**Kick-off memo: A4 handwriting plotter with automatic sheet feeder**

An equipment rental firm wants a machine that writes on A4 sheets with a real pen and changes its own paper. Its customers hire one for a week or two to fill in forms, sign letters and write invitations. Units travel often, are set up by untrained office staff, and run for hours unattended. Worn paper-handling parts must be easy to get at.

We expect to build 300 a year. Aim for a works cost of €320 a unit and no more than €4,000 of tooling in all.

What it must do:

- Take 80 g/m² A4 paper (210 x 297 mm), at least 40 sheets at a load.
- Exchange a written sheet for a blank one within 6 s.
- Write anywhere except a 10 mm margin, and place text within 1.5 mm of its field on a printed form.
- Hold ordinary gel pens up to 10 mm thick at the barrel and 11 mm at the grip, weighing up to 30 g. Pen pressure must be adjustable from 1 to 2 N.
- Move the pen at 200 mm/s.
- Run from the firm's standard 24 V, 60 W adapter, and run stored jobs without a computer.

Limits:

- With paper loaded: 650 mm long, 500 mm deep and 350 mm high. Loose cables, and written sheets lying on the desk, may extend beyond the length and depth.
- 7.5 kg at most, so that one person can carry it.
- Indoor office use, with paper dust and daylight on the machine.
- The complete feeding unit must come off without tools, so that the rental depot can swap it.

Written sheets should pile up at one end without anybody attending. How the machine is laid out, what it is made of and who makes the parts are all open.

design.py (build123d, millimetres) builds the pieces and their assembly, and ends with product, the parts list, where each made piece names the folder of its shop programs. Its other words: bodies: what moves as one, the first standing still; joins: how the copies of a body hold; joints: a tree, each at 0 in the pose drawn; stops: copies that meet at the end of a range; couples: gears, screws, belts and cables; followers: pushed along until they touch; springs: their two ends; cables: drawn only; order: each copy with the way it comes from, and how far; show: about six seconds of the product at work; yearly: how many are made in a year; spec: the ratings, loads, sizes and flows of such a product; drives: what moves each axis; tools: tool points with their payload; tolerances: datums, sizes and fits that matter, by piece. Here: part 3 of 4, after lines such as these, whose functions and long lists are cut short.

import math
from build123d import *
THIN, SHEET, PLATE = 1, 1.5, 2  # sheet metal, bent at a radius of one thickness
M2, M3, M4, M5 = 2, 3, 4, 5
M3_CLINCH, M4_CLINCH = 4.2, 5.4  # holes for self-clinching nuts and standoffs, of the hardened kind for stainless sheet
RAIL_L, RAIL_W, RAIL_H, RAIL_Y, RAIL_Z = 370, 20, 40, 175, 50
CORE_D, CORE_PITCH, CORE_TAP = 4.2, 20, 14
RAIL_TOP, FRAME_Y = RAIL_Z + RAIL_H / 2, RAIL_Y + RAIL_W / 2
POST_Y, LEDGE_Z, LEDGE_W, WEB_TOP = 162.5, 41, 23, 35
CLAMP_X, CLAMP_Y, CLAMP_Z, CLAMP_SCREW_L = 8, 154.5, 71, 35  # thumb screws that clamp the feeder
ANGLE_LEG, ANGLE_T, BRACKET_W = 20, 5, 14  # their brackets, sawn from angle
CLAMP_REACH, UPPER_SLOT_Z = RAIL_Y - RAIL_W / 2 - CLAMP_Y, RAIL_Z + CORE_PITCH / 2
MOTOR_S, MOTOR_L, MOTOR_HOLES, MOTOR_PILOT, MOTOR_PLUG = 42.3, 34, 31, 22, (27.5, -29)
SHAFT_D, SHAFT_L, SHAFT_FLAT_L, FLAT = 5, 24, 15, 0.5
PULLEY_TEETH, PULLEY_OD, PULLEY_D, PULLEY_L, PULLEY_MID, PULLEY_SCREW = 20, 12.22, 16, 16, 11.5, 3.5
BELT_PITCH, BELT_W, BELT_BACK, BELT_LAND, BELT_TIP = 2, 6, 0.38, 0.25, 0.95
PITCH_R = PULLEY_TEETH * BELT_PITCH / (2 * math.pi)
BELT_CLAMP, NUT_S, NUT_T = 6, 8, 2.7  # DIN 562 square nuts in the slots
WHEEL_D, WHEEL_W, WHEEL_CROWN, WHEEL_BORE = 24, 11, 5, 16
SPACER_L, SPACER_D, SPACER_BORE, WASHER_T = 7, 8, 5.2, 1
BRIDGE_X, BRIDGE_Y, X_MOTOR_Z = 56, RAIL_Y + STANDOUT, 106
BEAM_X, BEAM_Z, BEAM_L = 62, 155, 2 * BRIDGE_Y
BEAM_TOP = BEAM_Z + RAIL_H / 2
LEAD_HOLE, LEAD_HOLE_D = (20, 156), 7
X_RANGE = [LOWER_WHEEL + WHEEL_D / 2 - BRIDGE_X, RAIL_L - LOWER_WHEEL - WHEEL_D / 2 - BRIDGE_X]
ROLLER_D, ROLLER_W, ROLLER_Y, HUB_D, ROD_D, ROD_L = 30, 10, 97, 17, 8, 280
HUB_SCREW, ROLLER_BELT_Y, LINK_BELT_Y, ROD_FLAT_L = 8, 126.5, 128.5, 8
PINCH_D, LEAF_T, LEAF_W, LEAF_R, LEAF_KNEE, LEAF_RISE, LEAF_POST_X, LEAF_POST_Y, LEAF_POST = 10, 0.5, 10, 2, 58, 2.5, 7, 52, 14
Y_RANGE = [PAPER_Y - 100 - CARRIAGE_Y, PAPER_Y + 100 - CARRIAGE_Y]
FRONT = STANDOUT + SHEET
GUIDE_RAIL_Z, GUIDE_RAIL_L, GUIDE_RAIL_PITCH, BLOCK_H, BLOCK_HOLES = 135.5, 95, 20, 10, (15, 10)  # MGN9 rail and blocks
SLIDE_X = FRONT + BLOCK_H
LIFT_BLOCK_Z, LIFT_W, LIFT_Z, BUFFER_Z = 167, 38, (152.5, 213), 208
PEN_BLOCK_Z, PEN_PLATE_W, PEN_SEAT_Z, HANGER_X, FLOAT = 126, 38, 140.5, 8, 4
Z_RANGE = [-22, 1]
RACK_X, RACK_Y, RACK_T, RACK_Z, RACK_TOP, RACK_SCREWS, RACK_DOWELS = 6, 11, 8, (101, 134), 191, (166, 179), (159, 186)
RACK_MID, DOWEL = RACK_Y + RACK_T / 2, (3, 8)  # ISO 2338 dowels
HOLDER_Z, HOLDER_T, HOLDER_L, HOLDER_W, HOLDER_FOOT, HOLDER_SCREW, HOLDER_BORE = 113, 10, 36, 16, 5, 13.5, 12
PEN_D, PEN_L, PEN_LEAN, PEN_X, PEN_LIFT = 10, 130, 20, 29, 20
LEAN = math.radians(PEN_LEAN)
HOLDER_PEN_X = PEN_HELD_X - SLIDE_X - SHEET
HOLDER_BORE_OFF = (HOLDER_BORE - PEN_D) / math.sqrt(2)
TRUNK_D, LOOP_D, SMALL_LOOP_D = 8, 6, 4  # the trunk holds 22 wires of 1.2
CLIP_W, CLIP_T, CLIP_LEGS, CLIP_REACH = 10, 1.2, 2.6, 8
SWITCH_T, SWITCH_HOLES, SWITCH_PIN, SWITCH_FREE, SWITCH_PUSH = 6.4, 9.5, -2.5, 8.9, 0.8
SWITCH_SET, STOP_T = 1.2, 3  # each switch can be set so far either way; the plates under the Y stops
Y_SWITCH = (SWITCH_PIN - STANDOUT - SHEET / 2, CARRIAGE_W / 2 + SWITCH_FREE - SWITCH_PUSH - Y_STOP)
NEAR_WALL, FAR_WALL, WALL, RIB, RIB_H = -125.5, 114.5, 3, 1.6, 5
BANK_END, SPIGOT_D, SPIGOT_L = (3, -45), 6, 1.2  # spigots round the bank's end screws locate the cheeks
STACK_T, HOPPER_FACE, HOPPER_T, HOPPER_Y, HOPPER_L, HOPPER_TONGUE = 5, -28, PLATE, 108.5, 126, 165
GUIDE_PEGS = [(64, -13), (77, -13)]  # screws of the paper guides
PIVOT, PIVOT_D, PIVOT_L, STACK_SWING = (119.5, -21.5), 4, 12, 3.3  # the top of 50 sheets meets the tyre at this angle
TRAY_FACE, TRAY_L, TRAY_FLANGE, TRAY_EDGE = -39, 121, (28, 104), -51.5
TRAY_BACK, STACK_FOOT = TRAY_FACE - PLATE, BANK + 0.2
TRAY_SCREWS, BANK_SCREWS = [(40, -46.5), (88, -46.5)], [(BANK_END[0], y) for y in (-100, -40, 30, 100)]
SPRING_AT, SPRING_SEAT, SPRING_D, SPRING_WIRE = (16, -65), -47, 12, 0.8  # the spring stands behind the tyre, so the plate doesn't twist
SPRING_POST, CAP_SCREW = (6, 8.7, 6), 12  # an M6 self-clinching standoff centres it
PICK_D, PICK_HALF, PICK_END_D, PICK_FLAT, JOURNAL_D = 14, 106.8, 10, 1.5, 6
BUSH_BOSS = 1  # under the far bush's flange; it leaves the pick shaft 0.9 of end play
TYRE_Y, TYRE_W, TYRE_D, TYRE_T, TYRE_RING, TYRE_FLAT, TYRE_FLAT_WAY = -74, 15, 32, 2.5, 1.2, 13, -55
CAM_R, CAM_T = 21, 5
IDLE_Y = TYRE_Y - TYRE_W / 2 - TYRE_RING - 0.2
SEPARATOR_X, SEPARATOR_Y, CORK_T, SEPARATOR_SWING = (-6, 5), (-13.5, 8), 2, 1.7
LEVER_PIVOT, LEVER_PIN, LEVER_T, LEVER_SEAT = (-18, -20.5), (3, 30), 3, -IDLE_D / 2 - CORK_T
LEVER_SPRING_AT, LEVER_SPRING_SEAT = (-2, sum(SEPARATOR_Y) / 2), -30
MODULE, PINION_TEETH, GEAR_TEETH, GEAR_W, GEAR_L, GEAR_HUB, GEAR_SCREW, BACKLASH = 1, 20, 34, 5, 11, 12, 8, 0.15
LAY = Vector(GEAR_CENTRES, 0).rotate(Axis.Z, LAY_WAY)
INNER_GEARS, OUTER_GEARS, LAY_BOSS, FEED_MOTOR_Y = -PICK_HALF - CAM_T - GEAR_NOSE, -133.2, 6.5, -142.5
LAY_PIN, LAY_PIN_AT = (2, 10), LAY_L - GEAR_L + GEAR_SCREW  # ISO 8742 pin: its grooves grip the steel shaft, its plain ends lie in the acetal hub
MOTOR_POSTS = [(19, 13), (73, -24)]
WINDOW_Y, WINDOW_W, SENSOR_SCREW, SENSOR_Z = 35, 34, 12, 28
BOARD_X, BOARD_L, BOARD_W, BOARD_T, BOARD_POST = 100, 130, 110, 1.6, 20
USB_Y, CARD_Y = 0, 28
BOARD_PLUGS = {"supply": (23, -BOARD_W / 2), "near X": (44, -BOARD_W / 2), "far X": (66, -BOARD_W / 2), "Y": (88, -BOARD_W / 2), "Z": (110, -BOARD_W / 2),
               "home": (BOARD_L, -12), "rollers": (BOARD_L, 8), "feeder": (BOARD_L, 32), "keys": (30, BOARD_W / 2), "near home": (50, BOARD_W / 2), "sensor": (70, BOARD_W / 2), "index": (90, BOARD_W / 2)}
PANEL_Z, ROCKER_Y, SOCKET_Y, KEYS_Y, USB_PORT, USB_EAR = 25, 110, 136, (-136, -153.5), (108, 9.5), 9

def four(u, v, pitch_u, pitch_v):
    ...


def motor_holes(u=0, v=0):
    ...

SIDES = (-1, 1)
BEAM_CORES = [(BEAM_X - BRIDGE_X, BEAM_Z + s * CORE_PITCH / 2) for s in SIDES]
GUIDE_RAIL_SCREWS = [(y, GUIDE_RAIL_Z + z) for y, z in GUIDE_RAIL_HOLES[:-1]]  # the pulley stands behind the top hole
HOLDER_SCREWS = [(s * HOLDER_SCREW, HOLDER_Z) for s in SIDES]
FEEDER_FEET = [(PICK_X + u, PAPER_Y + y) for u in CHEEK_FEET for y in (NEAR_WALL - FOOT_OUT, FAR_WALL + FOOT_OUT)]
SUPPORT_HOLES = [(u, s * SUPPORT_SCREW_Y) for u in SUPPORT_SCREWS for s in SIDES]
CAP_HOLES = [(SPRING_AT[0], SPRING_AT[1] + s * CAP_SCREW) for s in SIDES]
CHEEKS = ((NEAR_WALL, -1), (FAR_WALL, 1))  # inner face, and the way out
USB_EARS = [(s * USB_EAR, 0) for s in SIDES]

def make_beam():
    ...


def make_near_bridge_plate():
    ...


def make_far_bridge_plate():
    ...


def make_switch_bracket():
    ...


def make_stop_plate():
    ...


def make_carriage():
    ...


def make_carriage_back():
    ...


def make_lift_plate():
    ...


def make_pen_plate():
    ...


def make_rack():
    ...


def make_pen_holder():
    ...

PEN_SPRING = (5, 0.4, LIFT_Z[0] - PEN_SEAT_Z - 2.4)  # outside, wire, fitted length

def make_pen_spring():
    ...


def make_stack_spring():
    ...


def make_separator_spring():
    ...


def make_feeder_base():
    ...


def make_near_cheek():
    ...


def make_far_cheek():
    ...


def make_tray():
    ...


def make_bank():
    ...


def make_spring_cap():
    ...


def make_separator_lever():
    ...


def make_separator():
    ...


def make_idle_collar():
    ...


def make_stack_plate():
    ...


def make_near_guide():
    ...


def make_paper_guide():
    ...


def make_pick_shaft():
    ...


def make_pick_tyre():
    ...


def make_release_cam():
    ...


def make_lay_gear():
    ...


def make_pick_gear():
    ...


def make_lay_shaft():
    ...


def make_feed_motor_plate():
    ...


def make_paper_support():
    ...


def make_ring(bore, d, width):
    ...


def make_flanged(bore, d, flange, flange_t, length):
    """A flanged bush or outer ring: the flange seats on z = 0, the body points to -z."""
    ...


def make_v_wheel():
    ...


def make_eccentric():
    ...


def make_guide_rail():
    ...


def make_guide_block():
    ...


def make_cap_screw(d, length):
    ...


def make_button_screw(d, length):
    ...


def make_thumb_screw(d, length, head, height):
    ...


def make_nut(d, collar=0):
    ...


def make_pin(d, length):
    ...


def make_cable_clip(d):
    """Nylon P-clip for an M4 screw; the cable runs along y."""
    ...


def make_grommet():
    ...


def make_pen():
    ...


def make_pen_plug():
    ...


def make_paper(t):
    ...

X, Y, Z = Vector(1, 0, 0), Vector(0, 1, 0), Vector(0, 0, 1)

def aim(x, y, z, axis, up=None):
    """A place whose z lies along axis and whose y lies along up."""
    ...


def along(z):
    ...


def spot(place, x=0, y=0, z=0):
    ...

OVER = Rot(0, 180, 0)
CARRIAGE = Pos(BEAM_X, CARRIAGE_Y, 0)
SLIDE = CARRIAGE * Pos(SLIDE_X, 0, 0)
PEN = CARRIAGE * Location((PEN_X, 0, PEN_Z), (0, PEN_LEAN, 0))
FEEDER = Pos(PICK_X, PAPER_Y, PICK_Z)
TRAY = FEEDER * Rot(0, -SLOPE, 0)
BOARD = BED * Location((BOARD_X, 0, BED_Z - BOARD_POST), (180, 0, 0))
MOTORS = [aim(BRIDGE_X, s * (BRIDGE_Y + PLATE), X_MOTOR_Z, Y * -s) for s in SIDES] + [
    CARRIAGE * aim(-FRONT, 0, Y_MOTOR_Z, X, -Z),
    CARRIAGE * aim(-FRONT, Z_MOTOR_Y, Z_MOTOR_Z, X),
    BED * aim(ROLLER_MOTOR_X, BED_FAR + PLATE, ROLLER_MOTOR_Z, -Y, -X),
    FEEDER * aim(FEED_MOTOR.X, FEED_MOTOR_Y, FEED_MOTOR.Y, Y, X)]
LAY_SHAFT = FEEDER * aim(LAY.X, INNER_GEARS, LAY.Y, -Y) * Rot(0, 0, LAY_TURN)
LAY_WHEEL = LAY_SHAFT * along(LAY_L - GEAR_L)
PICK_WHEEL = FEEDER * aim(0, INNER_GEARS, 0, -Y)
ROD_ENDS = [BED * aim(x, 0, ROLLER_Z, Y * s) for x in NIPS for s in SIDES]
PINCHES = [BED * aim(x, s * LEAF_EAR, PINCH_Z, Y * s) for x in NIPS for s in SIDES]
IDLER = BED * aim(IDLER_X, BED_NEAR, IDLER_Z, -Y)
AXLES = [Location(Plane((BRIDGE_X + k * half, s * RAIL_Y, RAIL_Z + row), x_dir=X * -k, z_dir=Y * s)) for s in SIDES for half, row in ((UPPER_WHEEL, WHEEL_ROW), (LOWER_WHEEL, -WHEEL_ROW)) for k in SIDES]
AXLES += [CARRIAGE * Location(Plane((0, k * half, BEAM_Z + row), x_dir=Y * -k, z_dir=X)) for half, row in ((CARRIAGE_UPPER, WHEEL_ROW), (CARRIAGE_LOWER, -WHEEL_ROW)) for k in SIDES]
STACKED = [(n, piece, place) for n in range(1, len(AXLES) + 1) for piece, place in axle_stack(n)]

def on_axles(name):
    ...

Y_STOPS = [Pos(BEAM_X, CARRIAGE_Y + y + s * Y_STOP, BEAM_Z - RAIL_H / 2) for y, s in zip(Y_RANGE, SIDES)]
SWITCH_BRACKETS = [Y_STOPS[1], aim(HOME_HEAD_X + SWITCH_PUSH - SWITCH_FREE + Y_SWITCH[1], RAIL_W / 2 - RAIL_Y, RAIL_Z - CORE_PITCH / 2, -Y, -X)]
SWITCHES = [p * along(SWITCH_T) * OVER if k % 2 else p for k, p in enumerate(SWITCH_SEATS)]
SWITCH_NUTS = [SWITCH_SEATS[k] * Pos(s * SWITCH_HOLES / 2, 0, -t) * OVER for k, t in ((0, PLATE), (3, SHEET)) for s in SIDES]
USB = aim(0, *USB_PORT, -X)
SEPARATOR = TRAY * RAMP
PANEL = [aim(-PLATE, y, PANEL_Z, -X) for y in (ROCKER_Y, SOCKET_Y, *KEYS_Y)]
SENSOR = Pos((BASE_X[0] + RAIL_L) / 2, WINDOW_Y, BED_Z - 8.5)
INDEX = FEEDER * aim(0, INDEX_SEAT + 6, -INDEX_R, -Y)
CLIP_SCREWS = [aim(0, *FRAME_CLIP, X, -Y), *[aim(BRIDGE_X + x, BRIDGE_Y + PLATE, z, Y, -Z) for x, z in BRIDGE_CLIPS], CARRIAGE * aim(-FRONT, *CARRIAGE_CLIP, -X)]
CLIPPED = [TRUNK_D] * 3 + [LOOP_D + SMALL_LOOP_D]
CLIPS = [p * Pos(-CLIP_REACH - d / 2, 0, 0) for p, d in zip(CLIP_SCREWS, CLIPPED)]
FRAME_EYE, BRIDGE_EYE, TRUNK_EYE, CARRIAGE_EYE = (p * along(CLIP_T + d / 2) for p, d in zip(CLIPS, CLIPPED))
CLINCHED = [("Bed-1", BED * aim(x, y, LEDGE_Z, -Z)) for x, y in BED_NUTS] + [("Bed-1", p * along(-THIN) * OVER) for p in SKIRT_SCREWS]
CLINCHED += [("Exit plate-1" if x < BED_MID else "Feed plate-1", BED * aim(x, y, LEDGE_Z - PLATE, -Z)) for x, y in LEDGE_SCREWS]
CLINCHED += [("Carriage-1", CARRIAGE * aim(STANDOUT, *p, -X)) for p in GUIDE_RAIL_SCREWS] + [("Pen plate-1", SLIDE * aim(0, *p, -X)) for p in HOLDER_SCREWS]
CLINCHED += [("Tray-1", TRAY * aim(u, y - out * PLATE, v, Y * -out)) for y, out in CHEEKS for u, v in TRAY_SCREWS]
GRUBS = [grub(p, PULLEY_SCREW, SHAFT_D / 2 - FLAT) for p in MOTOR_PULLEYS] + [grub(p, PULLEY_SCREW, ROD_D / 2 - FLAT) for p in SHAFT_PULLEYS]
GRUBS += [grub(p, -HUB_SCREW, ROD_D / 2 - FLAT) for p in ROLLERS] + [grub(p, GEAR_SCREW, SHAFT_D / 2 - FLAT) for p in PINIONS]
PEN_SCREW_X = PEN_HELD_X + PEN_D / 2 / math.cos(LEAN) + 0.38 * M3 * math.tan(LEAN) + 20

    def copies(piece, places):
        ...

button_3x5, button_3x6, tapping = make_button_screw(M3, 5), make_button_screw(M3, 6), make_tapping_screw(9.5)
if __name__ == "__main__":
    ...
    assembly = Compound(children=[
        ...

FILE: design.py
        *copies(make_nut(M2), SWITCH_NUTS),  # Switch nut
        *copies(make_cable_clip(TRUNK_D), CLIPS[:3]),  # Cable clip
        CLIPS[3] * make_cable_clip(CLIPPED[3]),  # Loop clip-1
        *copies(make_ring(4.3, 9, 0.8), [p * along(CLIP_LEGS) for p in CLIP_SCREWS]),  # Clip washer
        *copies(make_button_screw(M4, 8), [p * along(CLIP_LEGS + 0.8) for p in CLIP_SCREWS]),  # Clip screw
        *copies(make_flanged(M4, M4_CLINCH, 7.9, 2, 2.9), [p * along(-t) * OVER for p, t in zip(CLIP_SCREWS, (PLATE, PLATE, PLATE, SHEET))]),  # Clip nut

        aim(BRIDGE_X, -BRIDGE_Y, 0, -Y) * make_near_bridge_plate(),  # Near bridge plate-1
        aim(BRIDGE_X, BRIDGE_Y + PLATE, 0, -Y) * make_far_bridge_plate(),  # Far bridge plate-1
        *copies(make_grommet(), [aim(BRIDGE_X + LEAD_HOLE[0], s * (BRIDGE_Y + PLATE), LEAD_HOLE[1], Y * s) for s in SIDES]),  # Lead grommet
        Location((BEAM_X, 0, BEAM_Z), (0, 0, 90)) * make_beam(),  # Beam-1
        *copies(make_cap_screw(M5, 12), [aim(BRIDGE_X + x, s * (BRIDGE_Y + PLATE), z, Y * s) for s in SIDES for x, z in BEAM_CORES]),  # Beam screw
        *copies(make_switch_bracket(), SWITCH_BRACKETS),  # Switch bracket
        Y_STOPS[0] * make_stop_plate(),  # Stop plate-1
        *copies(make_cap_screw(M5, 8), [p * along(-STOP_T) * OVER for p in Y_STOPS]),  # Stop screw
        SWITCH_BRACKETS[1] * along(-STOP_T) * OVER * make_cap_screw(M5, 8),  # Switch bracket screw-1
        *copies(make_v_wheel(), AXLES),  # V wheel
        *copies(make_ring(9.1, WHEEL_BORE, WHEEL_W), [p * along(-WHEEL_W / 2) for p in AXLES]),  # Wheel bearing outer ring
        *copies(make_ring(M5, 8.5, WHEEL_W), [p * along(-WHEEL_W / 2) for p in AXLES]),  # Wheel bearing inner ring
        *copies(make_ring(5.1, 8, WASHER_T), on_axles("Wheel shim")),  # Wheel shim
        *copies(make_ring(SPACER_BORE, SPACER_D, SPACER_L), on_axles("Wheel spacer")),  # Wheel spacer
        *copies(make_eccentric(), on_axles("Eccentric")),  # Eccentric
        *copies(make_button_screw(M5, 30), on_axles("Bridge axle")),  # Bridge axle
        *copies(make_cap_screw(M5, 35), on_axles("Home axle")),  # Home axle
        *copies(make_cap_screw(M5, 35), on_axles("Carriage axle")),  # Carriage axle
        *copies(make_cap_screw(M5, 40), on_axles("Lower carriage axle")),  # Lower carriage axle
        *copies(make_ring(5.3, 10, WASHER_T), on_axles("Axle washer")),  # Axle washer
        *copies(make_nut(M5, 1.5), on_axles("Axle nut")),  # Axle nut

        CARRIAGE * make_carriage(),  # Carriage-1
        CARRIAGE * make_carriage_back(),  # Carriage back-1
        CARRIAGE * Pos(FRONT, 0, GUIDE_RAIL_Z) * make_guide_rail(),  # Guide rail-1
        *copies(make_cap_screw(M3, 6), [CARRIAGE * aim(FRONT + 3, y, z, X) for y, z in GUIDE_RAIL_SCREWS]),  # Guide rail screw
        *copies(make_guide_block(), [CARRIAGE * Pos(FRONT, 0, z) for z in (LIFT_BLOCK_Z, PEN_BLOCK_Z)]),  # Guide block
        *copies(make_button_screw(M3, 4), [SLIDE * aim(SHEET, u, v, X) for z in (LIFT_BLOCK_Z, PEN_BLOCK_Z) for u, v in four(0, z, *BLOCK_HOLES)]),  # Block screw
        SLIDE * make_lift_plate(),  # Lift plate-1
        CARRIAGE * make_rack(),  # Rack-1
        *copies(make_button_screw(M3, 8), [SLIDE * aim(SHEET, RACK_MID, z, X) for z in RACK_SCREWS]),  # Rack screw
        *copies(make_pin(*DOWEL), [SLIDE * aim(SHEET + 0.3, RACK_MID, z, -X) for z in RACK_DOWELS]),  # Rack dowel
        SLIDE * aim(0, 0, BUFFER_Z, -X) * make_ring(M3, 6, 8),  # Lift buffer-1
        SLIDE * aim(SHEET, 0, BUFFER_Z, X) * make_button_screw(M3, 8),  # Buffer screw-1
        SLIDE * make_pen_plate(),  # Pen plate-1
        SLIDE * Pos(HANGER_X, 0, LIFT_Z[0] + SHEET) * make_cap_screw(M3, 20),  # Hanger screw-1
        *copies(make_nut(M3), [SLIDE * Pos(HANGER_X, 0, z) for z in (PEN_SEAT_Z, PEN_SEAT_Z - SHEET - 2.4)]),  # Hanger nut
        SLIDE * Pos(HANGER_X, 0, PEN_SEAT_Z + 2.4) * make_pen_spring(),  # Pen spring-1
        SLIDE * Pos(SHEET, 0, HOLDER_Z) * make_pen_holder(),  # Pen holder-1
        *copies(make_cap_screw(M3, 8), [SLIDE * aim(SHEET + HOLDER_FOOT, *p, X) for p in HOLDER_SCREWS]),  # Holder screw
        CARRIAGE * aim(PEN_SCREW_X, 0, HOLDER_Z, X) * make_thumb_screw(M3, 20, 10, 6),  # Pen thumb screw-1
        PEN * make_pen(),  # Pen-1
        PEN * along(20) * make_ring(9, 11, 25),  # Pen grip-1
        PEN * along(PEN_L - 6) * make_pen_plug(),  # Pen plug-1

        Location() * make_feeder_base(),  # Feeder base-1
        FEEDER * make_near_cheek(),  # Near cheek-1
        FEEDER * make_far_cheek(),  # Far cheek-1
        *copies(tapping, [aim(x, y, LEDGE_Z, -Z) for x, y in FEEDER_FEET]),  # Base screw
        TRAY * make_tray(),  # Tray-1
        *copies(make_button_screw(M3, 8), [TRAY * aim(u, y + out * WALL, v, Y * out) for y, out in CHEEKS for u, v in TRAY_SCREWS]),  # Tray screw
        TRAY * make_bank(),  # Bank-1
        *copies(tapping, [TRAY * Pos(*p, TRAY_FACE) for p in BANK_SCREWS] + [TRAY * aim(BANK_END[0], y + out * WALL, BANK_END[1], Y * out) for y, out in CHEEKS]),  # Bank screw
        SEPARATOR * make_separator_lever(),  # Separator lever-1
        SEPARATOR * along(LEVER_SEAT) * make_separator(),  # Separator-1
        SEPARATOR * aim(LEVER_PIVOT[0], LEVER_SPRING_AT[1] - LEVER_PIN[1] / 2, LEVER_PIVOT[1], Y) * make_pin(*LEVER_PIN),  # Separator pin-1
        SEPARATOR * Pos(*LEVER_SPRING_AT, LEVER_SPRING_SEAT) * make_separator_spring(),  # Separator spring-1
        TRAY * make_stack_plate(),  # Stack plate-1
        *copies(make_pin(PIVOT_D, PIVOT_L), [TRAY * aim(PIVOT[0], s * HOPPER_Y, PIVOT[1], Y * s) for s in SIDES]),  # Pivot pin
        TRAY * aim(*SPRING_AT, HOPPER_FACE, -Z) * make_ring(*SPRING_POST),  # Spring post-1
        TRAY * Pos(*SPRING_AT, SPRING_SEAT) * make_stack_spring(),  # Stack spring-1
        TRAY * make_spring_cap(),  # Spring cap-1
        *copies(make_button_screw(M3, 8), [TRAY * aim(*p, SPRING_SEAT, -Z) for p in CAP_HOLES]),  # Spring cap screw
        TRAY * make_paper_guide(),  # Paper guide-1
        TRAY * make_near_guide(),  # Near guide-1
        *copies(tapping, [TRAY * aim(u, s * (HOPPER_Y + HOPPER_T), v, Y * s) for s in SIDES for u, v in GUIDE_PEGS]),  # Paper guide screw
        TRAY * along(TRAY_FACE) * make_paper_support(),  # Paper support-1
        *copies(button_3x5, [TRAY * aim(*p, TRAY_BACK, -Z) for p in SUPPORT_HOLES]),  # Support screw
        TRAY * Pos(STACK_FOOT, 0, HOPPER_FACE) * make_paper(STACK_T),  # Paper stack-1
        FEEDER * make_pick_shaft(),  # Pick shaft-1
        FEEDER * aim(0, TYRE_Y, 0, -Y) * make_pick_tyre(),  # Pick tyre-1
        FEEDER * aim(0, IDLE_Y, 0, -Y) * make_idle_collar(),  # Idle collar-1
        *copies(make_release_cam(), [FEEDER * aim(0, y, 0, -Y) for y in (-PICK_HALF, PICK_HALF + CAM_T)]),  # Release cam
        *copies(make_flanged(JOURNAL_D, JOURNAL_D + 2, 12, 1, 4), [FEEDER * aim(0, NEAR_WALL, 0, Y), FEEDER * aim(0, FAR_WALL - BUSH_BOSS, 0, -Y)]),  # Pick bush
        PICK_WHEEL * make_pick_gear(),  # Pick gear-1
        LAY_SHAFT * make_lay_shaft(),  # Lay shaft-1
        LAY_WHEEL * make_lay_gear(),  # Lay gear-1
        LAY_WHEEL * aim(0, -LAY_PIN[1] / 2, GEAR_SCREW, Y) * make_pin(*LAY_PIN),  # Lay gear pin-1
        *copies(make_flanged(SHAFT_D + 0.04, SHAFT_D + 2, 11, 1, 4), [FEEDER * aim(LAY.X, NEAR_WALL, LAY.Y, Y), FEEDER * aim(LAY.X, NEAR_WALL - LAY_BOSS, LAY.Y, -Y)]),  # Lay bush
        FEEDER * aim(0, FEED_MOTOR_Y + SHEET, 0, -Y) * make_feed_motor_plate(),  # Feed motor plate-1
        *copies(tapping, [FEEDER * aim(u, FEED_MOTOR_Y, v, -Y) for u, v in MOTOR_POSTS]),  # Post screw
    ])


# ---------------------------------------------------------------- product
def some(name, *numbers):
    return [f"{name}-{n}" for n in numbers]


def upto(name, last, first=1):
    return some(name, *range(first, last + 1))


def thread(d, start, stop, male=False):
    return {"male": male, "d": d, "pitch": {2: 0.4, 3: 0.5, 4: 0.7, 5: 0.8, 12: 1}[d], "from": list(start), "to": list(stop)}


def bought(name, material, finish, grams, *threads, **more):
    return {"bought": name, "material": material, "finish": finish, "grams": grams, **({"threads": list(threads)} if threads else {}), **more}


def put(names, way=None, travel=30):
    return {"put": [names] if isinstance(names, str) else names, **({} if way is None else {"from": [round(v, 5) for v in way], "travel": travel})}


def led(names, *moves):
    return {**put(names), "path": [list(m) for m in moves]}


def threaded(names):
    return {**put(names), "in_place": "threaded"}


def group(name, *steps):
    return {"group": name, "steps": list(steps)}


def facing(place):
    return Plane(place).z_dir


def hinge(name, on, at, axis, **more):
    return {"name": name, "type": "hinge", "on": on, "moves": name, "at": at, "axis": list(axis), **more}


def slide(name, on, moves, at, axis, travel, **more):
    return {"name": name, "type": "slide", "on": on, "moves": moves, "at": at, "axis": list(axis), "range": travel, **more}


def couple(follows, drive, ratio, a, b, **more):
    return {"follows": follows, "drive": drive, "ratio": ratio, "between": [a, b], **more}


def stator(n):
    return [f"Motor-{n}", f"Motor tie screws-{n}", f"Motor plug-{n}"]


def motor_screws(n):
    return upto("Motor screw", 4 * n, 4 * n - 3)


def stacked(n):
    """The copies on axle n, from its head to its nut."""
    pieces = [piece for _, piece, _ in STACKED]
    return [f"{piece}-{pieces[:k + 1].count(piece)}" for k, (on, piece, _) in enumerate(STACKED) if on == n]


def axle(n):
    return [c.replace("V wheel", "Wheel bearing inner ring") for c in stacked(n)]


def clinch_nuts(sheet):
    return {f"Clinch nut-{n}": place for n, (holder, place) in enumerate(CLINCHED, 1) if holder == sheet}


def clinched(sheet):
    return [put(sheet), *[put(nut, facing(place), 10) for nut, place in clinch_nuts(sheet).items()]]


def clip_parts(n):
    return [f"Clip nut-{n}", f"Cable clip-{n}" if n <= 3 else "Loop clip-1", f"Clip washer-{n}", f"Clip screw-{n}"]


def clip_steps(n):
    return [put(name, facing(CLIP_SCREWS[n - 1]), 40) for name in clip_parts(n)[1:]]


def set_screw(n):
    return put(f"Set screw-{n}", facing(GRUBS[n - 1]), 6)


def motor_group(n, wheel, screw):
    return group(f"motor {n}", put(stator(n) + [f"Motor rotor-{n}"]), put(wheel, facing(MOTORS[n - 1])), set_screw(screw))


def strung(n, copies):
    """Threads copies on axle n from its tip; a wheel comes with its bearings."""
    wheel = [f"V wheel-{n}", f"Wheel bearing outer ring-{n}", f"Wheel bearing inner ring-{n}"]
    return [put(wheel if c in wheel else c, facing(AXLES[n - 1]), 40) for c in copies]


def between_plates(n):
    return [c for c in stacked(n)[1:] if not c.startswith("Axle")]


def nut_steps(n):
    return strung(n, stacked(n)[stacked(n).index(between_plates(n)[-1]) + 1:])


def carriage_axle_steps(n):
    bolt, *washer = stacked(n)[:stacked(n).index(between_plates(n)[0])]
    return [*[put(c, -X, 45) for c in (*washer, bolt)], *strung(n, between_plates(n))]


def switch(n):
    return [f"Home switch-{n}", f"Switch plunger-{n}"]


def truck_steps(n, *plate):
    inward, axles = facing(MOTORS[n - 1]), range(4 * n - 3, 4 * n + 1)
    return [motor_group(n, f"Motor pulley-{n}", n), *[group(f"axle {k}", put(stacked(k)[0]), *strung(k, between_plates(k))) for k in axles],
            group(f"truck {n}", *plate, put(f"Lead grommet-{n}", -inward), put(f"@motor {n}", -inward), put(motor_screws(n), inward),
                  *[step for k in axles for step in (put(f"@axle {k}", inward), *nut_steps(k))])]


def roller_group(n):
    steps = [step for k, s in zip((2 * n - 1, 2 * n), SIDES) for step in (put(f"Roller hub-{k}", Y * s, 60), set_screw(7 + k), put(f"Roller tyre-{k}", Y * s, 60))]
    return group(f"roller {n}", put(f"Roller shaft-{n}"), *steps)

def pinch_group(n):
    steps = [step for k, s in zip((2 * n - 1, 2 * n), SIDES) for step in (
        put(f"Pinch shim-{k}", Y * s), put([f"Pinch roller inner ring-{k}", f"Pinch roller-{k}"], Y * s), put(f"Pinch screw-{k}", Y * s), put(f"Pinch nut-{k}", Y * -s, 12))]
    return group(f"pinch {n}", put(f"Pinch leaf-{n}"), *steps)


def shaft_bearing(k):
    return [f"Shaft bearing outer ring-{k}", f"Shaft bearing inner ring-{k}"]


def via(body, x, y, z, *way):
    return [body, [x, y, z], list(way)]


def leaving(body, place, point, way):
    start = spot(place, *point)
    return [body, start, [b - a for a, b in zip(spot(place), spot(place, *way))]]


def reaching(*where):
    body, point, way = leaving(*where)
    return [body, point, [-v for v in way]]


def motor_end(n, body):
    return body, MOTORS[n - 1], (0, *MOTOR_PLUG), Y


def switch_end(n, body):
    return leaving(body, SWITCHES[n - 1], (0.8, -9.3, SWITCH_T / 2), -Y)


def clipped(body, eye, aside=0):
    return [leaving(body, eye, (aside, s * (CLIP_W / 2 + 1), 0), Y) for s in SIDES]


def board_end(name):
    x, y = BOARD_PLUGS[name]
    mouth = X if x == BOARD_L else Y * math.copysign(1, y)
    return reaching("frame", BOARD, Vector(x, y, BOARD_T + 3) - mouth * 6, mouth)


def cable(d, finish, *through):
    return {"d": d, "finish": finish, "through": list(through)}


STEEL, MIRROR, ALU, POM, SLEEVE = "stainless steel 304", "polished stainless steel", "aluminium 6061-T6", "acetal (POM)", "black rubber"
CREAM, BLACK = "#ebe6c3 plastic", "black plastic"
MADE = {
    ("aluminium 6063-T6", "aluminium"): ["Rail", "Beam"],
    (STEEL, MIRROR): ["Exit plate", "Feed plate", "Bed", "Edge guide", "Roller frame", "Near bridge plate", "Far bridge plate", "Carriage", "Carriage back", "Lift plate", "Pen plate",
                      "Feeder base", "Feed motor plate", "Paper support"],
    ("aluminium 5052-H32", "black anodised"): ["Roller motor plate", "Idler plate", "Switch bracket", "Stop plate", "Tray", "Stack plate"],
    ("stainless spring steel 301", "stainless steel"): ["Pinch leaf"],
    (STEEL, "stainless steel"): ["Pen spring", "Stack spring", "Separator spring"],
    ("stainless steel 303", "stainless steel"): ["Roller shaft", "Lay shaft"],
    (ALU, "black anodised"): ["Roller hub", "Pen holder", "Clamp bracket"],
    ("brass C360", "brass"): ["Pinion"],
    (POM, BLACK): ["Rack", "Fence", "Pick gear"],
    (POM, "#77735f plastic"): ["Lay gear"],
    (POM, CREAM): ["Release cam", "Idle collar"],
    ("PA12", BLACK): ["Near cheek", "Far cheek", "Bank", "Spring cap", "Separator lever", "Near guide", "Sensor holder"],
    ("PA12", "#97979b plastic"): ["Paper guide"],
    ("PA12", CREAM): ["Pick shaft"],
    ("silicone", "#74785a rubber"): ["Roller tyre"],
    ("felt", "black felt"): ["Pad"],
    ("rubber EPDM", "#45484f rubber"): ["Pick tyre"],
    ("cork", "cork"): ["Separator"],
    ("FR4", "green plastic"): ["Board"]}
TAPPED = {
    **{name: [thread(M5, (s * length / 2, 0, k * CORE_PITCH / 2), (s * (length / 2 - CORE_TAP), 0, k * CORE_PITCH / 2)) for s in SIDES for k in SIDES] for name, length in (("Rail", RAIL_L), ("Beam", BEAM_L))},
    "Clamp bracket": [thread(M4, (0, CLAMP_REACH, CLAMP_Z - UPPER_SLOT_Z), (0, CLAMP_REACH, CLAMP_Z - UPPER_SLOT_Z - ANGLE_T))],
    "Switch bracket": [thread(M2, (x, Y_SWITCH[1], 0), (x, Y_SWITCH[1], -STOP_T)) for x in (Y_SWITCH[0] + s * SWITCH_HOLES / 2 for s in SIDES)],
    "Pen plate": [thread(M3, (HANGER_X, 0, PEN_SEAT_Z), (HANGER_X, 0, PEN_SEAT_Z - SHEET))],
    "Rack": [thread(M3, (SLIDE_X, RACK_MID, z), (FRONT + 1, RACK_MID, z)) for z in RACK_SCREWS],
    "Tray": [thread(M3, (*p, TRAY_FACE), (*p, TRAY_BACK)) for p in CAP_HOLES],
    "Paper support": [thread(M3, (*p, 0), (*p, PLATE)) for p in SUPPORT_HOLES],
    "Pen holder": [thread(M3, (HOLDER_L, 0, 0), (HOLDER_PEN_X + (HOLDER_BORE_OFF + HOLDER_BORE / 2) / math.cos(LEAN), 0, 0))],
    "Roller hub": [thread(M3, (0, HUB_D / 2, -HUB_SCREW), (0, ROD_D / 2, -HUB_SCREW))],
    "Pinion": [thread(M3, (0, GEAR_HUB / 2, GEAR_SCREW), (0, SHAFT_D / 2, GEAR_SCREW))]}
# Set screws, and the screws of bridge and carriage that have no lock nut, are fitted with thread locker.
STANDARD = {
    "ISO7380 M5x12": ["Frame screw"], "ISO7380 M5x10": ["Bracket screw"], "ISO7380 M5x30": ["Bridge axle"], "ISO7380 M4x8": ["Clip screw"], "ISO7089 M4": ["Clip washer"], "ISO7089 M2": ["Switch washer"],
    "ISO4762 M5x12": ["Beam screw"], "ISO4762 M5x8": ["Stop screw", "Switch bracket screw"], "ISO4762 M5x35": ["Carriage axle", "Home axle"], "ISO4762 M5x40": ["Lower carriage axle"], "ISO7089 M5": ["Axle washer"],
    "ISO7380 M3x4": ["Block screw"], "ISO7380 M3x5": ["Motor screw", "Bed screw", "Leaf screw", "Support screw"], "ISO7380 M3x6": ["Tension screw", "Ledge screw", "Board screw", "USB screw"],
    "ISO7380 M3x8": ["Rack screw", "Buffer screw", "Tray screw", "Spring cap screw"],
    "ISO7380 M3x16": ["Idler screw"], "ISO4762 M3x6": ["Guide rail screw"], "ISO4762 M3x8": ["Holder screw"], "ISO4762 M3x10": ["Pinch screw"], "ISO4762 M3x20": ["Hanger screw"], "ISO4762 M2x10": ["Switch screw"],
    "ISO4026 M5x4": ["Belt clamp screw"], "ISO4026 M3x4": ["Set screw"], "ISO7040 M5": ["Axle nut"], "ISO10511 M3": ["Pinch nut", "Idler nut"], "ISO4032 M3": ["Hanger nut"], "ISO4032 M2": ["Switch nut"],
    "TAPPING 2.9x9.5": ["Sensor screw", "Base screw", "Bank screw", "Paper guide screw", "Post screw"], "ISO2338 3x8": ["Rack dowel"],
    "CLINCH M3": ["Clinch nut"], "CLINCH M4": ["Clip nut"], "STANDOFF M3x14": ["Leaf standoff"], "STANDOFF M3x20": ["Board standoff"], "STANDOFF M6x6": ["Spring post"],
    "BEARING 623": ["Pinch roller inner ring", "Pinch roller", "Idler inner ring", "Idler"]}
STEPPER = "NEMA stepper motor 17, 42 x 34, D shaft 5, 0.26 N m, 1 A, with PH socket"
OPEN_BELT = "timing belt round-tooth 2 mm, 6 wide, open, {} long"
MINI_RAIL = "profile rail miniature 9, 95 long, with two standard carriages, 1.86 kN"
MICROSWITCH = "limit microswitch SS-5 with pin plunger, 5 A 125 V"
V_WHEEL = "solid V-slot wheel 24 x 11, acetal, assembled with two ball bearings 625-2RS and their shim"
GEL_PEN, ROD_BEARING = "gel pen 0.5", "flanged ball bearing MF128ZZ, 8 x 12 x 3.5"
PIECES = {
    **{name: {"folder": name.lower().replace(" ", "_"), "material": material, "finish": finish, **({"threads": TAPPED[name]} if name in TAPPED else {})} for (material, finish), names in MADE.items() for name in names},
    **{name: {"bought": size, "finish": "stainless steel"} for size, names in STANDARD.items() for name in names},
    "Guide screw": {"bought": "ISO7380 M3x6", "finish": "blackened steel"},
    "Motor": bought(STEPPER, "laminated steel", "black paint", 168, *[thread(M3, (*p, 0), (*p, -4.5)) for p in motor_holes()]),
    "Motor rotor": bought(STEPPER, "stainless steel 303", "ground steel", 48),
    "Motor tie screws": bought(STEPPER, "steel", "zinc steel", 1),
    "Motor plug": bought(STEPPER, "pa66", "white plastic", 0.4),  # it belongs to the lead and pulls out of the motor
    **{name: bought(f"timing pulley GT2, 20 teeth, 6 mm belt, bore {bore}", "aluminium 6061", "aluminium", 6, thread(M3, (0, bore / 2, PULLEY_SCREW), (0, PULLEY_D / 2, PULLEY_SCREW))) for name, bore in (("Motor pulley", SHAFT_D), ("Shaft pulley", ROD_D))},
    **{name: bought(OPEN_BELT.format(length), "rubber", SLEEVE, grams, flexible=True) for name, length, grams in (("X belt", 458, 2.6), ("X belt loop", 458, 0.8), ("Y belt", 414, 2.5), ("Y belt loop", 414, 0.6))},
    **{name: bought(f"timing belt round-tooth 2 mm, 6 wide, endless, {length} long, {length // 2} teeth", "rubber", SLEEVE, length / 140, flexible=True) for name, length in (("Motor belt", 300), ("Link belt", 610))},
    "Slot nut": bought("thin square nut DIN 562 M5", "mild steel", "zinc steel", 1, thread(M5, (0, 0, 0), (0, 0, -NUT_T))),
    "Feeder thumb screw": bought("knurled thumb screw M4 x 35, low, head 15 x 4", "mild steel", "zinc steel", 8.5, thread(M4, (0, 0, 0), (0, 0, -CLAMP_SCREW_L), True)),
    "Pen thumb screw": bought("knurled thumb screw M3 x 20, head 10 x 6", "stainless steel 303", "stainless steel", 4.6, thread(M3, (0, 0, 0), (0, 0, -20), True)),
    "Shaft bearing outer ring": bought(ROD_BEARING, "bearing steel", "ground steel", 0.9),
    "Shaft bearing inner ring": bought(ROD_BEARING, "bearing steel", "ground steel", 0.5),
    "Pivot pin": bought("half-length grooved pin ISO 8745, 4 x 12", "stainless steel 303", "stainless steel", 1.2),
    "Separator pin": bought("half-length grooved pin ISO 8745, 3 x 30", "stainless steel 303", "stainless steel", 1.7),
    "Lay gear pin": bought("centre-grooved pin ISO 8742, 2 x 10", "stainless steel 303", "stainless steel", 0.25),
    "V wheel": bought(V_WHEEL, POM, BLACK, 3),
    "Wheel bearing outer ring": bought(V_WHEEL, "bearing steel", "stainless steel", 7),
    "Wheel bearing inner ring": bought(V_WHEEL, "bearing steel", "stainless steel", 3),
    "Wheel spacer": bought("aluminium round spacer M5 x 7, plain, outside 8", "aluminium 6061", "aluminium", 0.55),
    "Lead grommet": bought("nylon snap grommet for a 7 mm hole, bore 5.6", "pa66", BLACK, 0.1, flexible=True),
    **{name: bought("shim ring 3 x 5 x 0.5", "steel", "stainless steel", 0.05) for name in ("Pinch shim", "Idler shim")},
    "Wheel shim": bought("shim ring 5 x 8 x 1", "steel", "stainless steel", 0.23),
    "Eccentric": bought("eccentric spacer for V wheels, bore 5, 7 long, 10 across flats", "stainless steel 303", "stainless steel", 3.5),
    "Guide rail": bought(MINI_RAIL, "bearing steel", "ground steel", 36),
    "Guide block": bought(MINI_RAIL, "bearing steel", "ground steel", 16, *[thread(M3, (BLOCK_H, *p), (BLOCK_H - 3, *p)) for p in four(0, 0, *BLOCK_HOLES)]),
    "Lift buffer": bought("nylon round spacer M3 x 8, threaded, outside 6", "pa66", BLACK, 0.2, thread(M3, (0, 0, 0), (0, 0, 8))),
    "Pick bush": bought("flanged plain bush 6 x 8 x 4, flange 12, plastic", "filled pa6 with solid lubricant", "dark grey plastic", 0.22),
    "Lay bush": bought("flanged plain bush 5 x 7 x 4, flange 11, plastic", "filled pa6 with solid lubricant", "dark grey plastic", 0.19),
    "Home switch": bought(MICROSWITCH, "pbt", BLACK, 1.6),
    "Switch plunger": bought(MICROSWITCH, "pbt", "red plastic", 0.02),
    "Power switch": bought("rectangular rocker switch 21 x 15, cut-out 19.2 x 13, 1-pole, 6 A", "pa66", BLACK, 3.7),
    "Supply socket": bought("DC-022 panel jack for a 5.5 x 2.5 plug, 24 V 5 A", "pa6", BLACK, 2.6, thread(12, (0, 0, 0), (0, 0, -14), True)),
    "USB socket": bought("panel-mount micro USB extension lead, 300 long, two M3 ears 18 apart", "pvc", BLACK, 5, *[thread(M3, (*p, 0), (*p, -6)) for p in USB_EARS]),
    "Key": bought("panel push button 12 mm, momentary, flush, 2 A", STEEL, "stainless steel", 5.8, thread(12, (0, 0, 0), (0, 0, -12), True)),
    **{name: bought("panel nut M12 x 1", "brass", "nickel", 1.4, thread(12, (0, 0, 0), (0, 0, 3))) for name in ("Socket nut", "Key nut")},
    "Optical sensor": bought("reflective optical sensor TCRT5000, 3.3 V 15 mA", "pc", BLACK, 0.4),
    **{name: bought(f"nylon P-clip {d} mm, 10 wide, M4, black", "pa6", BLACK, grams, flexible=True) for name, d, grams in (("Cable clip", TRUNK_D, 0.65), ("Loop clip", CLIPPED[3], 0.75))},
    "Pen": bought(GEL_PEN, "PP", "#d5d5d5 plastic", 8),
    "Pen grip": bought(GEL_PEN, "TPE", SLEEVE, 0.9),
    "Pen plug": bought(GEL_PEN, "PP", BLACK, 0.3),
    "Sheet": bought("A4 paper 80 g/m2, one sheet", "paper", "white paper", 5, prop=True, flexible=True),
    "Paper stack": bought("A4 paper 80 g/m2, 50 sheets", "paper", "white paper", 250, prop=True)}
PIECES["Pinch leaf"]["flexible"] = True

BELT_TURN, RACK_TURN = 360 / (PULLEY_TEETH * BELT_PITCH), 360 / (math.pi * MODULE * PINION_TEETH)  # degrees a millimetre
STAGE, RUN_TORQUE, HOLD_TORQUE = GEAR_TEETH / PINION_TEETH, 0.13, 0.26
BRIDGE_CURRENT = 0.5  # of the full 1 A a phase, to spare fingers
OUT_OF_TRAY, TRUNK_TOP, TRUNK_END = facing(TRAY), clipped("bridge", TRUNK_EYE)[0], via("frame", BOARD_X + 77, 84, 8, 0, -1, 0)
HOMES = {"X": "Exit plate-1", "Y": "Carriage back-1", "near X": "Home axle-1", "Z": "Rack-1"}  # what works each home switch
LEAD_X, LEAD_Z, SLOT_X, SLOT_Z = BRIDGE_X + LEAD_HOLE[0], LEAD_HOLE[1], BEAM_X + 8, BEAM_Z - CORE_PITCH / 2


def near_motor_lead(colour, k, u, v):
    """One of four wires: over the motor, through the plate, along the beam's lower slot and into the trunk."""
    return cable(1.2, f"{colour} plastic", leaving("bridge", MOTORS[0], (3 * k, *MOTOR_PLUG), Y), via("bridge", 56 - k, -212, 142 + v, 0.3, 1, 0), via("bridge", 70 + u, -203, 145 + v, 0.6, 0.6, 0.6),
                 via("bridge", LEAD_X + u, -189, LEAD_Z + v, 0, 1, 0), via("bridge", 74 + u, -170, SLOT_Z + 1 + v, -0.1, 1, -0.2), via("bridge", SLOT_X + u, -155, SLOT_Z + v, 0, 1, 0),
                 via("bridge", SLOT_X + u, 150, SLOT_Z + v, 0, 1, 0), via("bridge", 74 + u, 168, SLOT_Z + 1 + v, 0.1, 1, 0.2), via("bridge", LEAD_X + u, 189, LEAD_Z + v, 0, 1, 0),
                 via("bridge", 60, 198 + u, LEAD_Z + v, -1, 0, 0), leaving("bridge", BRIDGE_EYE, (2.7 - u, -6, v), Y))


product = {
    "name": "A4 handwriting plotter with automatic sheet feeder",
    "yearly": 300,
    "pieces": PIECES,
    "bodies": {
        "frame": [],
        "bridge": ["Beam-1", "Near bridge plate-1", "Far bridge plate-1", *upto("Beam screw", 4), *stator(1), *stator(2), *upto("Motor screw", 8), *[c for n in range(1, 9) for c in axle(n)],
                   *upto("X belt loop", 2), "Y belt-1", *upto("Slot nut", 8, 5), *upto("Belt clamp screw", 6, 5), "Switch bracket-1", "Stop plate-1",
                   *upto("Stop screw", 2), *upto("Home switch", 2), *upto("Switch screw", 4), *upto("Switch nut", 2), *upto("Switch washer", 2), *clip_parts(2), *clip_parts(3), *upto("Lead grommet", 2)],
        "carriage": ["Carriage-1", "Carriage back-1", *stator(3), *stator(4), *upto("Motor screw", 16, 9), *[c for n in range(9, 13) for c in axle(n)],
                     "Y belt loop-1", "Guide rail-1", *upto("Guide rail screw", 4), *clinch_nuts("Carriage-1"), *clip_parts(4), "Home switch-4", *some("Switch screw", 7, 8), *some("Switch nut", 3, 4)],
        "lift": ["Lift plate-1", "Guide block-1", *upto("Block screw", 4), "Rack-1", *upto("Rack screw", 2), *upto("Rack dowel", 2), "Lift buffer-1", "Buffer screw-1"],
        "pen": ["Pen plate-1", *clinch_nuts("Pen plate-1"), "Guide block-2", *upto("Block screw", 8, 5), "Hanger screw-1", *upto("Hanger nut", 2), "Pen spring-1",
                "Pen holder-1", *upto("Holder screw", 2), "Pen thumb screw-1", "Pen-1", "Pen grip-1", "Pen plug-1"],
        **{name: [f"Motor rotor-{n}", wheel, f"Set screw-{k}"] for n, (name, wheel, k) in enumerate([
            ("near X rotor", "Motor pulley-1", 1), ("far X rotor", "Motor pulley-2", 2), ("Y rotor", "Motor pulley-3", 3), ("Z rotor", "Pinion-1", 12), ("roller rotor", "Motor pulley-4", 4), ("feed rotor", "Pinion-2", 13)], 1)},
        **{f"wheel {n}": [f"V wheel-{n}", f"Wheel bearing outer ring-{n}"] for n in range(1, 13)},
        "rollers": ["Roller shaft-1", *upto("Roller hub", 2), *upto("Roller tyre", 2), *upto("Shaft bearing inner ring", 2), *upto("Shaft pulley", 2), *some("Set screw", 5, 6, 8, 9)],
        "feed rollers": ["Roller shaft-2", *upto("Roller hub", 4, 3), *upto("Roller tyre", 4, 3), *upto("Shaft bearing inner ring", 4, 3), "Shaft pulley-3", *some("Set screw", 7, 10, 11)],
        **{f"pinch {n}": [f"Pinch roller-{n}"] for n in range(1, 5)},
        "idler": upto("Idler", 2),
        "pick": ["Pick shaft-1", "Pick tyre-1", *upto("Release cam", 2), "Pick gear-1"],
        "idle collar": ["Idle collar-1"],
        "separator": ["Separator lever-1", "Separator-1"],
        "lay shaft": ["Lay shaft-1", "Pinion-3", "Lay gear-1", "Set screw-14", "Lay gear pin-1"],
        "stack plate": ["Stack plate-1", "Spring post-1", "Near guide-1", "Paper guide-1", *upto("Paper guide screw", 4), "Paper stack-1"],
        **{f"{name} plunger": [f"Switch plunger-{n}"] for n, name in enumerate(HOMES, 1)}},
    "joins": [
        *[[f"Clinch nut-{n}", sheet, "press"] for n, (sheet, _) in enumerate(CLINCHED, 1)],
        *[[f"Clip nut-{n}", sheet, "press"] for n, sheet in enumerate(("Exit plate-1", "Far bridge plate-1", "Far bridge plate-1", "Carriage back-1"), 1)],
        *[[c, "Bed-1", "press"] for c in upto("Leaf standoff", 4) + upto("Board standoff", 4)],
        ["Lay gear pin-1", "Lay shaft-1", "press"], ["Separator pin-1", "Bank-1", "press"], ["Spring post-1", "Stack plate-1", "press"],
        *[[dowel, c, "press"] for dowel in upto("Rack dowel", 2) for c in ("Lift plate-1", "Rack-1")],
        *[j for k in range(1, 5) for j in ([f"Roller tyre-{k}", f"Roller hub-{k}", "press"], [f"Shaft bearing outer ring-{k}", f"Roller frame-{2 - k % 2}", "press"])],
        *[[c, "Near cheek-1", "press"] for c in ("Pick bush-1", "Lay bush-1", "Lay bush-2", "Pivot pin-1")],
        *[[c, "Far cheek-1", "press"] for c in ("Pick bush-2", "Pivot pin-2")],
        ["Lead grommet-1", "Near bridge plate-1", "snap"], ["Lead grommet-2", "Far bridge plate-1", "snap"],
        ["Pick tyre-1", "Pick shaft-1", "press"], ["Pad-1", "Bed-1", "glue"], ["Separator-1", "Separator lever-1", "glue"],
        ["Optical sensor-1", "Sensor holder-1", "glue"], ["Optical sensor-2", "Far cheek-1", "glue"], ["Power switch-1", "Exit plate-1", "snap"], ["Sheet-1", "Pad-1", "rests"], ["Paper stack-1", "Stack plate-1", "rests"]],
    "tolerances": {"together": [["Lift plate", "Rack"]]},
    "joints": [
        # The lift homes first, upward; then each X motor runs to its own switch, which squares the bridge; Y homes last, with the pen clear of the feed tyres.
        # Soft limits keep the leaning pen off the feed tyres (X up to 220) and the edge guides (Y 3 from its ends): it writes 238 x 194, and the rollers bring the rest of the sheet under it.
        slide("X", "frame", "bridge", [BRIDGE_X, -RAIL_Y, RAIL_TOP], X, X_RANGE),
        slide("Y", "bridge", "carriage", spot(CARRIAGE, z=BEAM_TOP), Y, Y_RANGE),
        slide("Z", "carriage", "lift", spot(SLIDE, z=LIFT_BLOCK_Z), Z, Z_RANGE),
        slide("pen float", "lift", "pen", spot(SLIDE, z=PEN_BLOCK_Z), Z, [0, FLOAT]),
        hinge("rollers", "frame", spot(ROD_ENDS[0]), Y),
        hinge("feed rollers", "frame", spot(ROD_ENDS[2]), Y),
        hinge("pick", "frame", spot(FEEDER), Y),
        hinge("lay shaft", "frame", spot(LAY_SHAFT), Y),
        hinge("stack plate", "frame", spot(TRAY, PIVOT[0], 0, PIVOT[1]), Y, range=[0, STACK_SWING]),  # with the full stack; it swings on to 5.7 as the stack thins, and the cams allow 6.4
        hinge("idle collar", "pick", spot(FEEDER, y=IDLE_Y), Y),
        hinge("separator", "frame", spot(SEPARATOR, LEVER_PIVOT[0], 0, LEVER_PIVOT[1]), Y, range=[0, SEPARATOR_SWING]),  # on the idle collar at 0; the tyre's round pushes it back
        hinge("idler", "frame", spot(IDLER), Y),
        *[hinge(name, on, spot(place), axis) for place, (name, on, axis) in zip(MOTORS, [
            ("near X rotor", "bridge", Y), ("far X rotor", "bridge", Y), ("Y rotor", "carriage", X), ("Z rotor", "carriage", X), ("roller rotor", "frame", Y), ("feed rotor", "frame", Y)])],
        *[hinge(f"wheel {n}", "bridge" if n <= 8 else "carriage", spot(p), Y if n <= 8 else X) for n, p in enumerate(AXLES, 1)],
        *[hinge(f"pinch {n}", "frame", spot(p), Y) for n, p in enumerate(PINCHES, 1)],
        *[slide(f"{name} home", on, f"{name} plunger", spot(p, SWITCH_PIN, SWITCH_FREE, SWITCH_T / 2), axis, [0, 1])
          for name, on, p, axis in zip(HOMES, ("bridge", "bridge", "frame", "carriage"), SWITCHES, (X, Y, -X, Z))]],
    "stops": [
        {"joint": "X", "at": X_RANGE[0], "between": ["V wheel-3", "Exit plate-1"]}, {"joint": "X", "at": X_RANGE[1], "between": ["V wheel-4", "Feed plate-1"]},
        {"joint": "Y", "at": Y_RANGE[0], "between": ["V wheel-11", "Stop screw-1"]}, {"joint": "Y", "at": Y_RANGE[1], "between": ["V wheel-12", "Stop screw-2"]},
        {"joint": "Z", "at": Z_RANGE[0], "between": ["Lift buffer-1", "Guide rail-1"]}, {"joint": "Z", "at": Z_RANGE[1], "between": ["Rack-1", "Beam-1"]},
        {"joint": "pen float", "at": 0, "between": ["Hanger screw-1", "Lift plate-1"]}, {"joint": "pen float", "at": FLOAT, "between": ["Pen plate-1", "Lift plate-1"]},
        {"joint": "separator", "at": 0, "between": ["Separator-1", "Idle collar-1"]}],
    "couples": [
        couple("near X rotor", "X", -BELT_TURN, "Motor pulley-1", "X belt-1", belt="X belt loop-1"),
        couple("far X rotor", "X", -BELT_TURN, "Motor pulley-2", "X belt-2", belt="X belt loop-2"),
        couple("Y rotor", "Y", BELT_TURN, "Motor pulley-3", "Y belt-1", belt="Y belt loop-1"),
        couple("Z rotor", "Z", RACK_TURN, "Pinion-1", "Rack-1"),
        couple("roller rotor", "rollers", 1, "Motor pulley-4", "Shaft pulley-2", belt="Motor belt-1"),
        couple("feed rollers", "rollers", 1, "Shaft pulley-3", "Shaft pulley-1", belt="Link belt-1"),
        couple("idler", "rollers", -PITCH_R / (PINCH_D / 2 + BELT_BACK), "Idler-1", "Shaft pulley-1", belt="Link belt-1", crossed=True),  # it runs on the belt's back
        *[couple(f"pinch {n}", "rollers" if n <= 2 else "feed rollers", -ROLLER_D / PINCH_D, f"Pinch roller-{n}", f"Roller tyre-{n}", friction=True) for n in range(1, 5)],  # through the sheet, when there is one
        couple("lay shaft", "pick", -STAGE, "Pinion-3", "Pick gear-1"),
        couple("feed rotor", "lay shaft", -STAGE, "Pinion-2", "Lay gear-1")],
    "followers": [
        {"joint": "pen float", "between": ["Pen-1", "Pad-1"], "toward": -1},  # the tip rests on the sheet that lies on the pad
        {"joint": "stack plate", "between": ["Stack plate-1", "Release cam-1"], "toward": 1},
        {"joint": "separator", "between": ["Separator-1", "Pick tyre-1"], "toward": -1},
        *[{"joint": f"{name} home", "between": [f"Switch plunger-{n}", striker], "toward": -1} for n, (name, striker) in enumerate(HOMES.items(), 1)]],
    "springs": [
        {"copy": "Pen spring-1", "from": ["pen", spot(SLIDE, HANGER_X, 0, LIFT_Z[0] - PEN_SPRING[2])], "to": ["lift", spot(SLIDE, HANGER_X, 0, LIFT_Z[0])]},
        {"copy": "Stack spring-1", "from": ["frame", spot(TRAY, *SPRING_AT, SPRING_SEAT)], "to": ["stack plate", spot(TRAY, *SPRING_AT, HOPPER_FACE - HOPPER_T)]},
        {"copy": "Separator spring-1", "from": ["frame", spot(SEPARATOR, *LEVER_SPRING_AT, LEVER_SPRING_SEAT)], "to": ["separator", spot(SEPARATOR, *LEVER_SPRING_AT, LEVER_SEAT - LEVER_T)]}],
    "drives": [
        {"joint": "X", "by": ["Motor-1", "Motor rotor-1"], "rated": 1000 * RUN_TORQUE * BRIDGE_CURRENT // PITCH_R, "peak": 1000 * HOLD_TORQUE * BRIDGE_CURRENT // PITCH_R, "speed": 200},  # Motor-2 gives as much again on the far rail
        {"joint": "Y", "by": ["Motor-3", "Motor rotor-3"], "rated": 1000 * RUN_TORQUE // PITCH_R, "peak": 1000 * HOLD_TORQUE // PITCH_R, "speed": 200},
        {"joint": "Z", "by": ["Motor-4", "Motor rotor-4"], "rated": 12, "peak": 24, "speed": 80},
        {"joint": "rollers", "by": ["Motor-5", "Motor rotor-5"], "rated": 0.12, "peak": 0.24, "speed": 570},
        {"joint": "pick", "by": ["Motor-6", "Motor rotor-6"], "rated": 0.33, "peak": 0.66, "speed": 360}],
    "tools": [{"on": "Pen holder-1", "at": spot(PEN), "payload_kg": 0.03}],
    # Rails, all: 24 V 2.5 A from the outside adapter through Supply socket, Power switch (it cuts every drive) and the board's 3 A fuse;
    # 5 V 0.5 A from the board's converter; 3.3 V 0.2 A from its regulator for the drivers' logic, the card and the sensors.
    # Motor-1 (near X): driver A2, four wires along the beam, then the trunk. Motor-2 (far X): A3, trunk. Motor-3 (Y): A4, trunk and large loop.
    # Motor-4 (Z): A5, trunk and small loop. Motor-5 (rollers): A6, own lead. Motor-6 (feeder): A7, own lead. Motor-1 and Motor-2 are set to 0.5 A a phase, the others to 1 A; drivers bear 2 A, plugs 3 A.
    # A7 has an enable line of its own: Motor-6 carries current for the second of each pick only, and the cams' dwell holds the pick shaft between picks.
    # Home switches: inputs X2_HOME, Y_HOME (trunk), Z_HOME (large loop and trunk) and X1_HOME (own lead). Keys: inputs START and PAUSE, own leads.
    # Optical sensors: inputs PAPER and INDEX, own leads; PAPER is read with its lamp on and off, which cancels daylight.
    # USB socket: its own lead to the controller, which stores jobs on the card for work without a computer. No brakes, encoders or fans.
    "cables": [
        *[near_motor_lead(colour, k - 1.5, u, v) for k, (colour, (u, v)) in enumerate(zip(("green", "black", "blue", "red"), four(0, 0, 1.3, 1.3)))],
        # Both loops leave the carriage side by side through one clip; every lead of the bridge enters the trunk above its clip.
        cable(LOOP_D, SLEEVE, *clipped("carriage", CARRIAGE_EYE, -2), via("carriage", 22, 62, 196, -0.68, 0, 0.73), via("carriage", -27, 62, 266, -0.3, 0.1, 0.95),
              via("carriage", -12, 95, 296, 0.5, 0.85, 0), via("carriage", 21, 165, 240, 0.3, 0.5, -0.8), *clipped("bridge", BRIDGE_EYE, -1), TRUNK_TOP),
        cable(SMALL_LOOP_D, SLEEVE, *clipped("carriage", CARRIAGE_EYE, 3), via("carriage", 27, 57, 182, -1, 0, 0.1), via("carriage", 0, 57, 188, -0.85, 0, 0.5), via("carriage", -20, 62, 220, -0.1, 0.15, 1),
              via("carriage", -5, 92, 237, 0.5, 0.8, -0.2), via("carriage", 17, 170, 176, 0, 0.7, -0.7), TRUNK_TOP),
        cable(3, SLEEVE, leaving(*motor_end(3, "carriage")), via("carriage", 30, 48, 146, 0.6, 0.8, 0), clipped("carriage", CARRIAGE_EYE, -2)[0]),
        cable(3, SLEEVE, leaving(*motor_end(4, "carriage")), via("carriage", 33, 43, 146, 0.7, 0.7, 0.1), clipped("carriage", CARRIAGE_EYE, 3)[0]),
        cable(2, SLEEVE, switch_end(4, "carriage"), via("carriage", 79, 60, 215, 0, 1, 0), via("carriage", 62, 74, 205, -1, 0, -0.3), via("carriage", 42, 76, 182, 0, 0, -1), via("carriage", 42, 76, 157, 0, 0, -1),
              via("carriage", 42, 70, 151, 0, -1, 0), clipped("carriage", CARRIAGE_EYE, -2)[0]),
        cable(3, SLEEVE, leaving(*motor_end(2, "bridge")), via("bridge", 42, 214, 146, -1, -0.3, 0), via("bridge", 20, 203, 124, -0.3, -0.4, -1), TRUNK_TOP),
        cable(2, SLEEVE, switch_end(1, "bridge"), via("bridge", 43, 200, 66, 0, 0.7, 0.7), via("bridge", 30, 204, 84, -0.3, 0, 1), via("bridge", 27, 203, 102, -0.2, -0.1, 1), via("bridge", 20, 199, 109, -1, -0.6, 0), TRUNK_TOP),
        cable(2, SLEEVE, switch_end(2, "bridge"), via("bridge", 64, 158, 131, 1, 0.5, 0), via("bridge", 79, 170, 145, 0, 0.5, 1), via("bridge", LEAD_X + 0.3, 188, LEAD_Z + 1.6, 0, 1, 0),
              via("bridge", 60, 201, LEAD_Z + 2, -1, 0, 0), clipped("bridge", BRIDGE_EYE, 3)[0]),
        # The trunk rolls in a loop on the desk, and passes under the far rail in the corner behind the wheels' last place.
        cable(TRUNK_D, SLEEVE, *clipped("bridge", TRUNK_EYE), via("bridge", 26, 228, 50, 0.4, 0.8, -0.45),
              via("frame", 170, 300, 4.2, 1, 0, 0), via("frame", 225, 258, 4.2, 0, -1, 0), via("frame", 170, 222, 4.2, -1, 0, 0), via("frame", 37, 222, 4.2, -1, 0, 0),
              leaving("frame", FRAME_EYE, (-1, -34, 0), Y), leaving("frame", FRAME_EYE, (0, 6, 0), Y)),
        cable(TRUNK_D, SLEEVE, leaving("frame", FRAME_EYE, (0, 6, 0), Y), via("frame", 34, 121, 4.2, 1, 0, 0), via("frame", BOARD_X + 42, 118, 5, 1, 0, 0), TRUNK_END),
        *[cable(3, SLEEVE, TRUNK_END, board_end(name)) for name in ("near X", "far X", "Y", "Z")],
        cable(3.5, SLEEVE, TRUNK_END, via("frame", 215, 58, 9, 1, -0.2, 0), via("frame", 252, 18, 16, 0, -1, 0), board_end("home")),
        cable(2, SLEEVE, switch_end(3, "frame"), via("frame", 35, -153, 18, 0, 0.7, -0.7), via("frame", 50, -138, 9, 1, 0.3, 0), via("frame", 125, -112, 12, 1, 0.5, 0), board_end("near home")),
        cable(3, SLEEVE, leaving(*motor_end(5, "frame")), via("frame", 140, 152, 48, -0.2, -0.3, -1), via("frame", 165, 132, 14, 1, -0.5, 0), via("frame", 266, 20, 17, 0, -1, 0), board_end("rollers")),
        cable(3.5, SLEEVE, leaving(*motor_end(6, "frame")), via("frame", 480, -166, 66, 0, 1, -0.1), via("frame", 478, -110, 52, -0.2, 1, -0.2), via("frame", 440, -62, 40, -0.8, 0.4, -0.4),
              via("frame", 372, -47, 14, -1, 0, 0), board_end("feeder")),
        cable(2.5, SLEEVE, leaving("frame", SENSOR, (0, 0, -3.5), -Z), via("frame", spot(SENSOR)[0], WINDOW_Y, 22, 0, 0, -1), via("frame", 345, 25, 10, -1, -0.6, 0), via("frame", 200, -98, 9, -1, 0, 0), board_end("sensor")),
        cable(2.5, SLEEVE, leaving("frame", INDEX, (0, 0, -3.5), -Z), via("frame", 402, 122, 58, 1, 0, -0.3), via("frame", 458, 116, 48, 1, -0.2, 0), via("frame", 474, 98, 48, 0, -1, 0), via("frame", 445, 62, 43, -0.8, -0.4, -0.35),
              via("frame", 372, 0, 12, -1, -0.6, 0), via("frame", 220, -92, 12, -1, 0, 0), board_end("index")),
        cable(3.5, SLEEVE, leaving("frame", USB, (0, 0, -22), -Z), via("frame", 48, USB_PORT[0], 10, 1, 0, 0), via("frame", 70, 86, 12, 0, -1, 0), via("frame", 70, 3, 18, 0, -1, 0),
              reaching("frame", BOARD, (0, -USB_Y, BOARD_T + 2), -X)),
        cable(1.8, "red plastic", leaving("frame", PANEL[1], (0, 0, -18.5), -Z), via("frame", 23, 129, PANEL_Z, 0.2, -1, 0), via("frame", 25, 117, PANEL_Z, 0, -1, 0), reaching("frame", PANEL[0], (0, 0, -20), -Z)),
        cable(1.8, "red plastic", leaving("frame", PANEL[0], (7, 0, -20), -Z), via("frame", 85, 100, 20, 1, -0.2, 0), board_end("supply")),
        cable(1.8, BLACK, leaving("frame", PANEL[1], (0, -4, -18.5), -Z), via("frame", 36, 130, 16, 1, -0.6, 0), via("frame", 88, 103, 18, 1, -0.4, 0), board_end("supply")),
        *[cable(1.2, BLACK, leaving("frame", p, (x, 0, -23), -Z), via("frame", 28, y - x, 18, 0.2, 0, -1), via("frame", 48, -134 - k, 13 + x / 3, 1, 0.2, 0), via("frame", 105, -115 - k, 15 + x / 3, 1, 0.6, 0), board_end("keys"))
          for p, y, k in zip(PANEL[2:], KEYS_Y, (0, 1.5)) for x in (-2.5, 2.5)]],
    "order": [
        *clinched("Bed-1"), put(upto("Leaf standoff", 4) + upto("Board standoff", 4), Z),
        pinch_group(1), pinch_group(2), put("@pinch 1", -Z), put("@pinch 2", -Z), put(upto("Leaf screw", 4), -Z), put("Board-1", -Z), put(upto("Board screw", 4), -Z),
        put("Pad-1", Z), put(upto("Fence", 2), Z), put(upto("Edge guide", 2), Z), put(upto("Guide screw", 10), Z),
        group("panel", *clinched("Exit plate-1"), put("Clip nut-1", -X), put(["Power switch-1", "Supply socket-1", *upto("Key", 2)], -X), put(["Socket nut-1", *upto("Key nut", 2)], X),
              put("USB socket-1", X), put(upto("USB screw", 2), -X)),
        put("@panel", -X), put(some("Bed screw", 7, 8), Z),
        group("feed end", *clinched("Feed plate-1"), put("Sensor holder-1", -X), put(upto("Sensor screw", 2), X), put("Optical sensor-1", Z)), put("@feed end", X),
        roller_group(1), roller_group(2),
        *[group(f"side frame {n}", put(f"Roller frame-{n}"), put(shaft_bearing(n), Y * -s), put(shaft_bearing(n + 2), Y * -s)) for n, s in enumerate(SIDES, 1)],
        group("transport", put("@side frame 1"), put("@roller 1", Y, 40), put("@roller 2", Y, 40), put("@side frame 2", Y, 40)),
        put("@transport", Z), put(upto("Bed screw", 6) + upto("Ledge screw", 2), Z, 40),
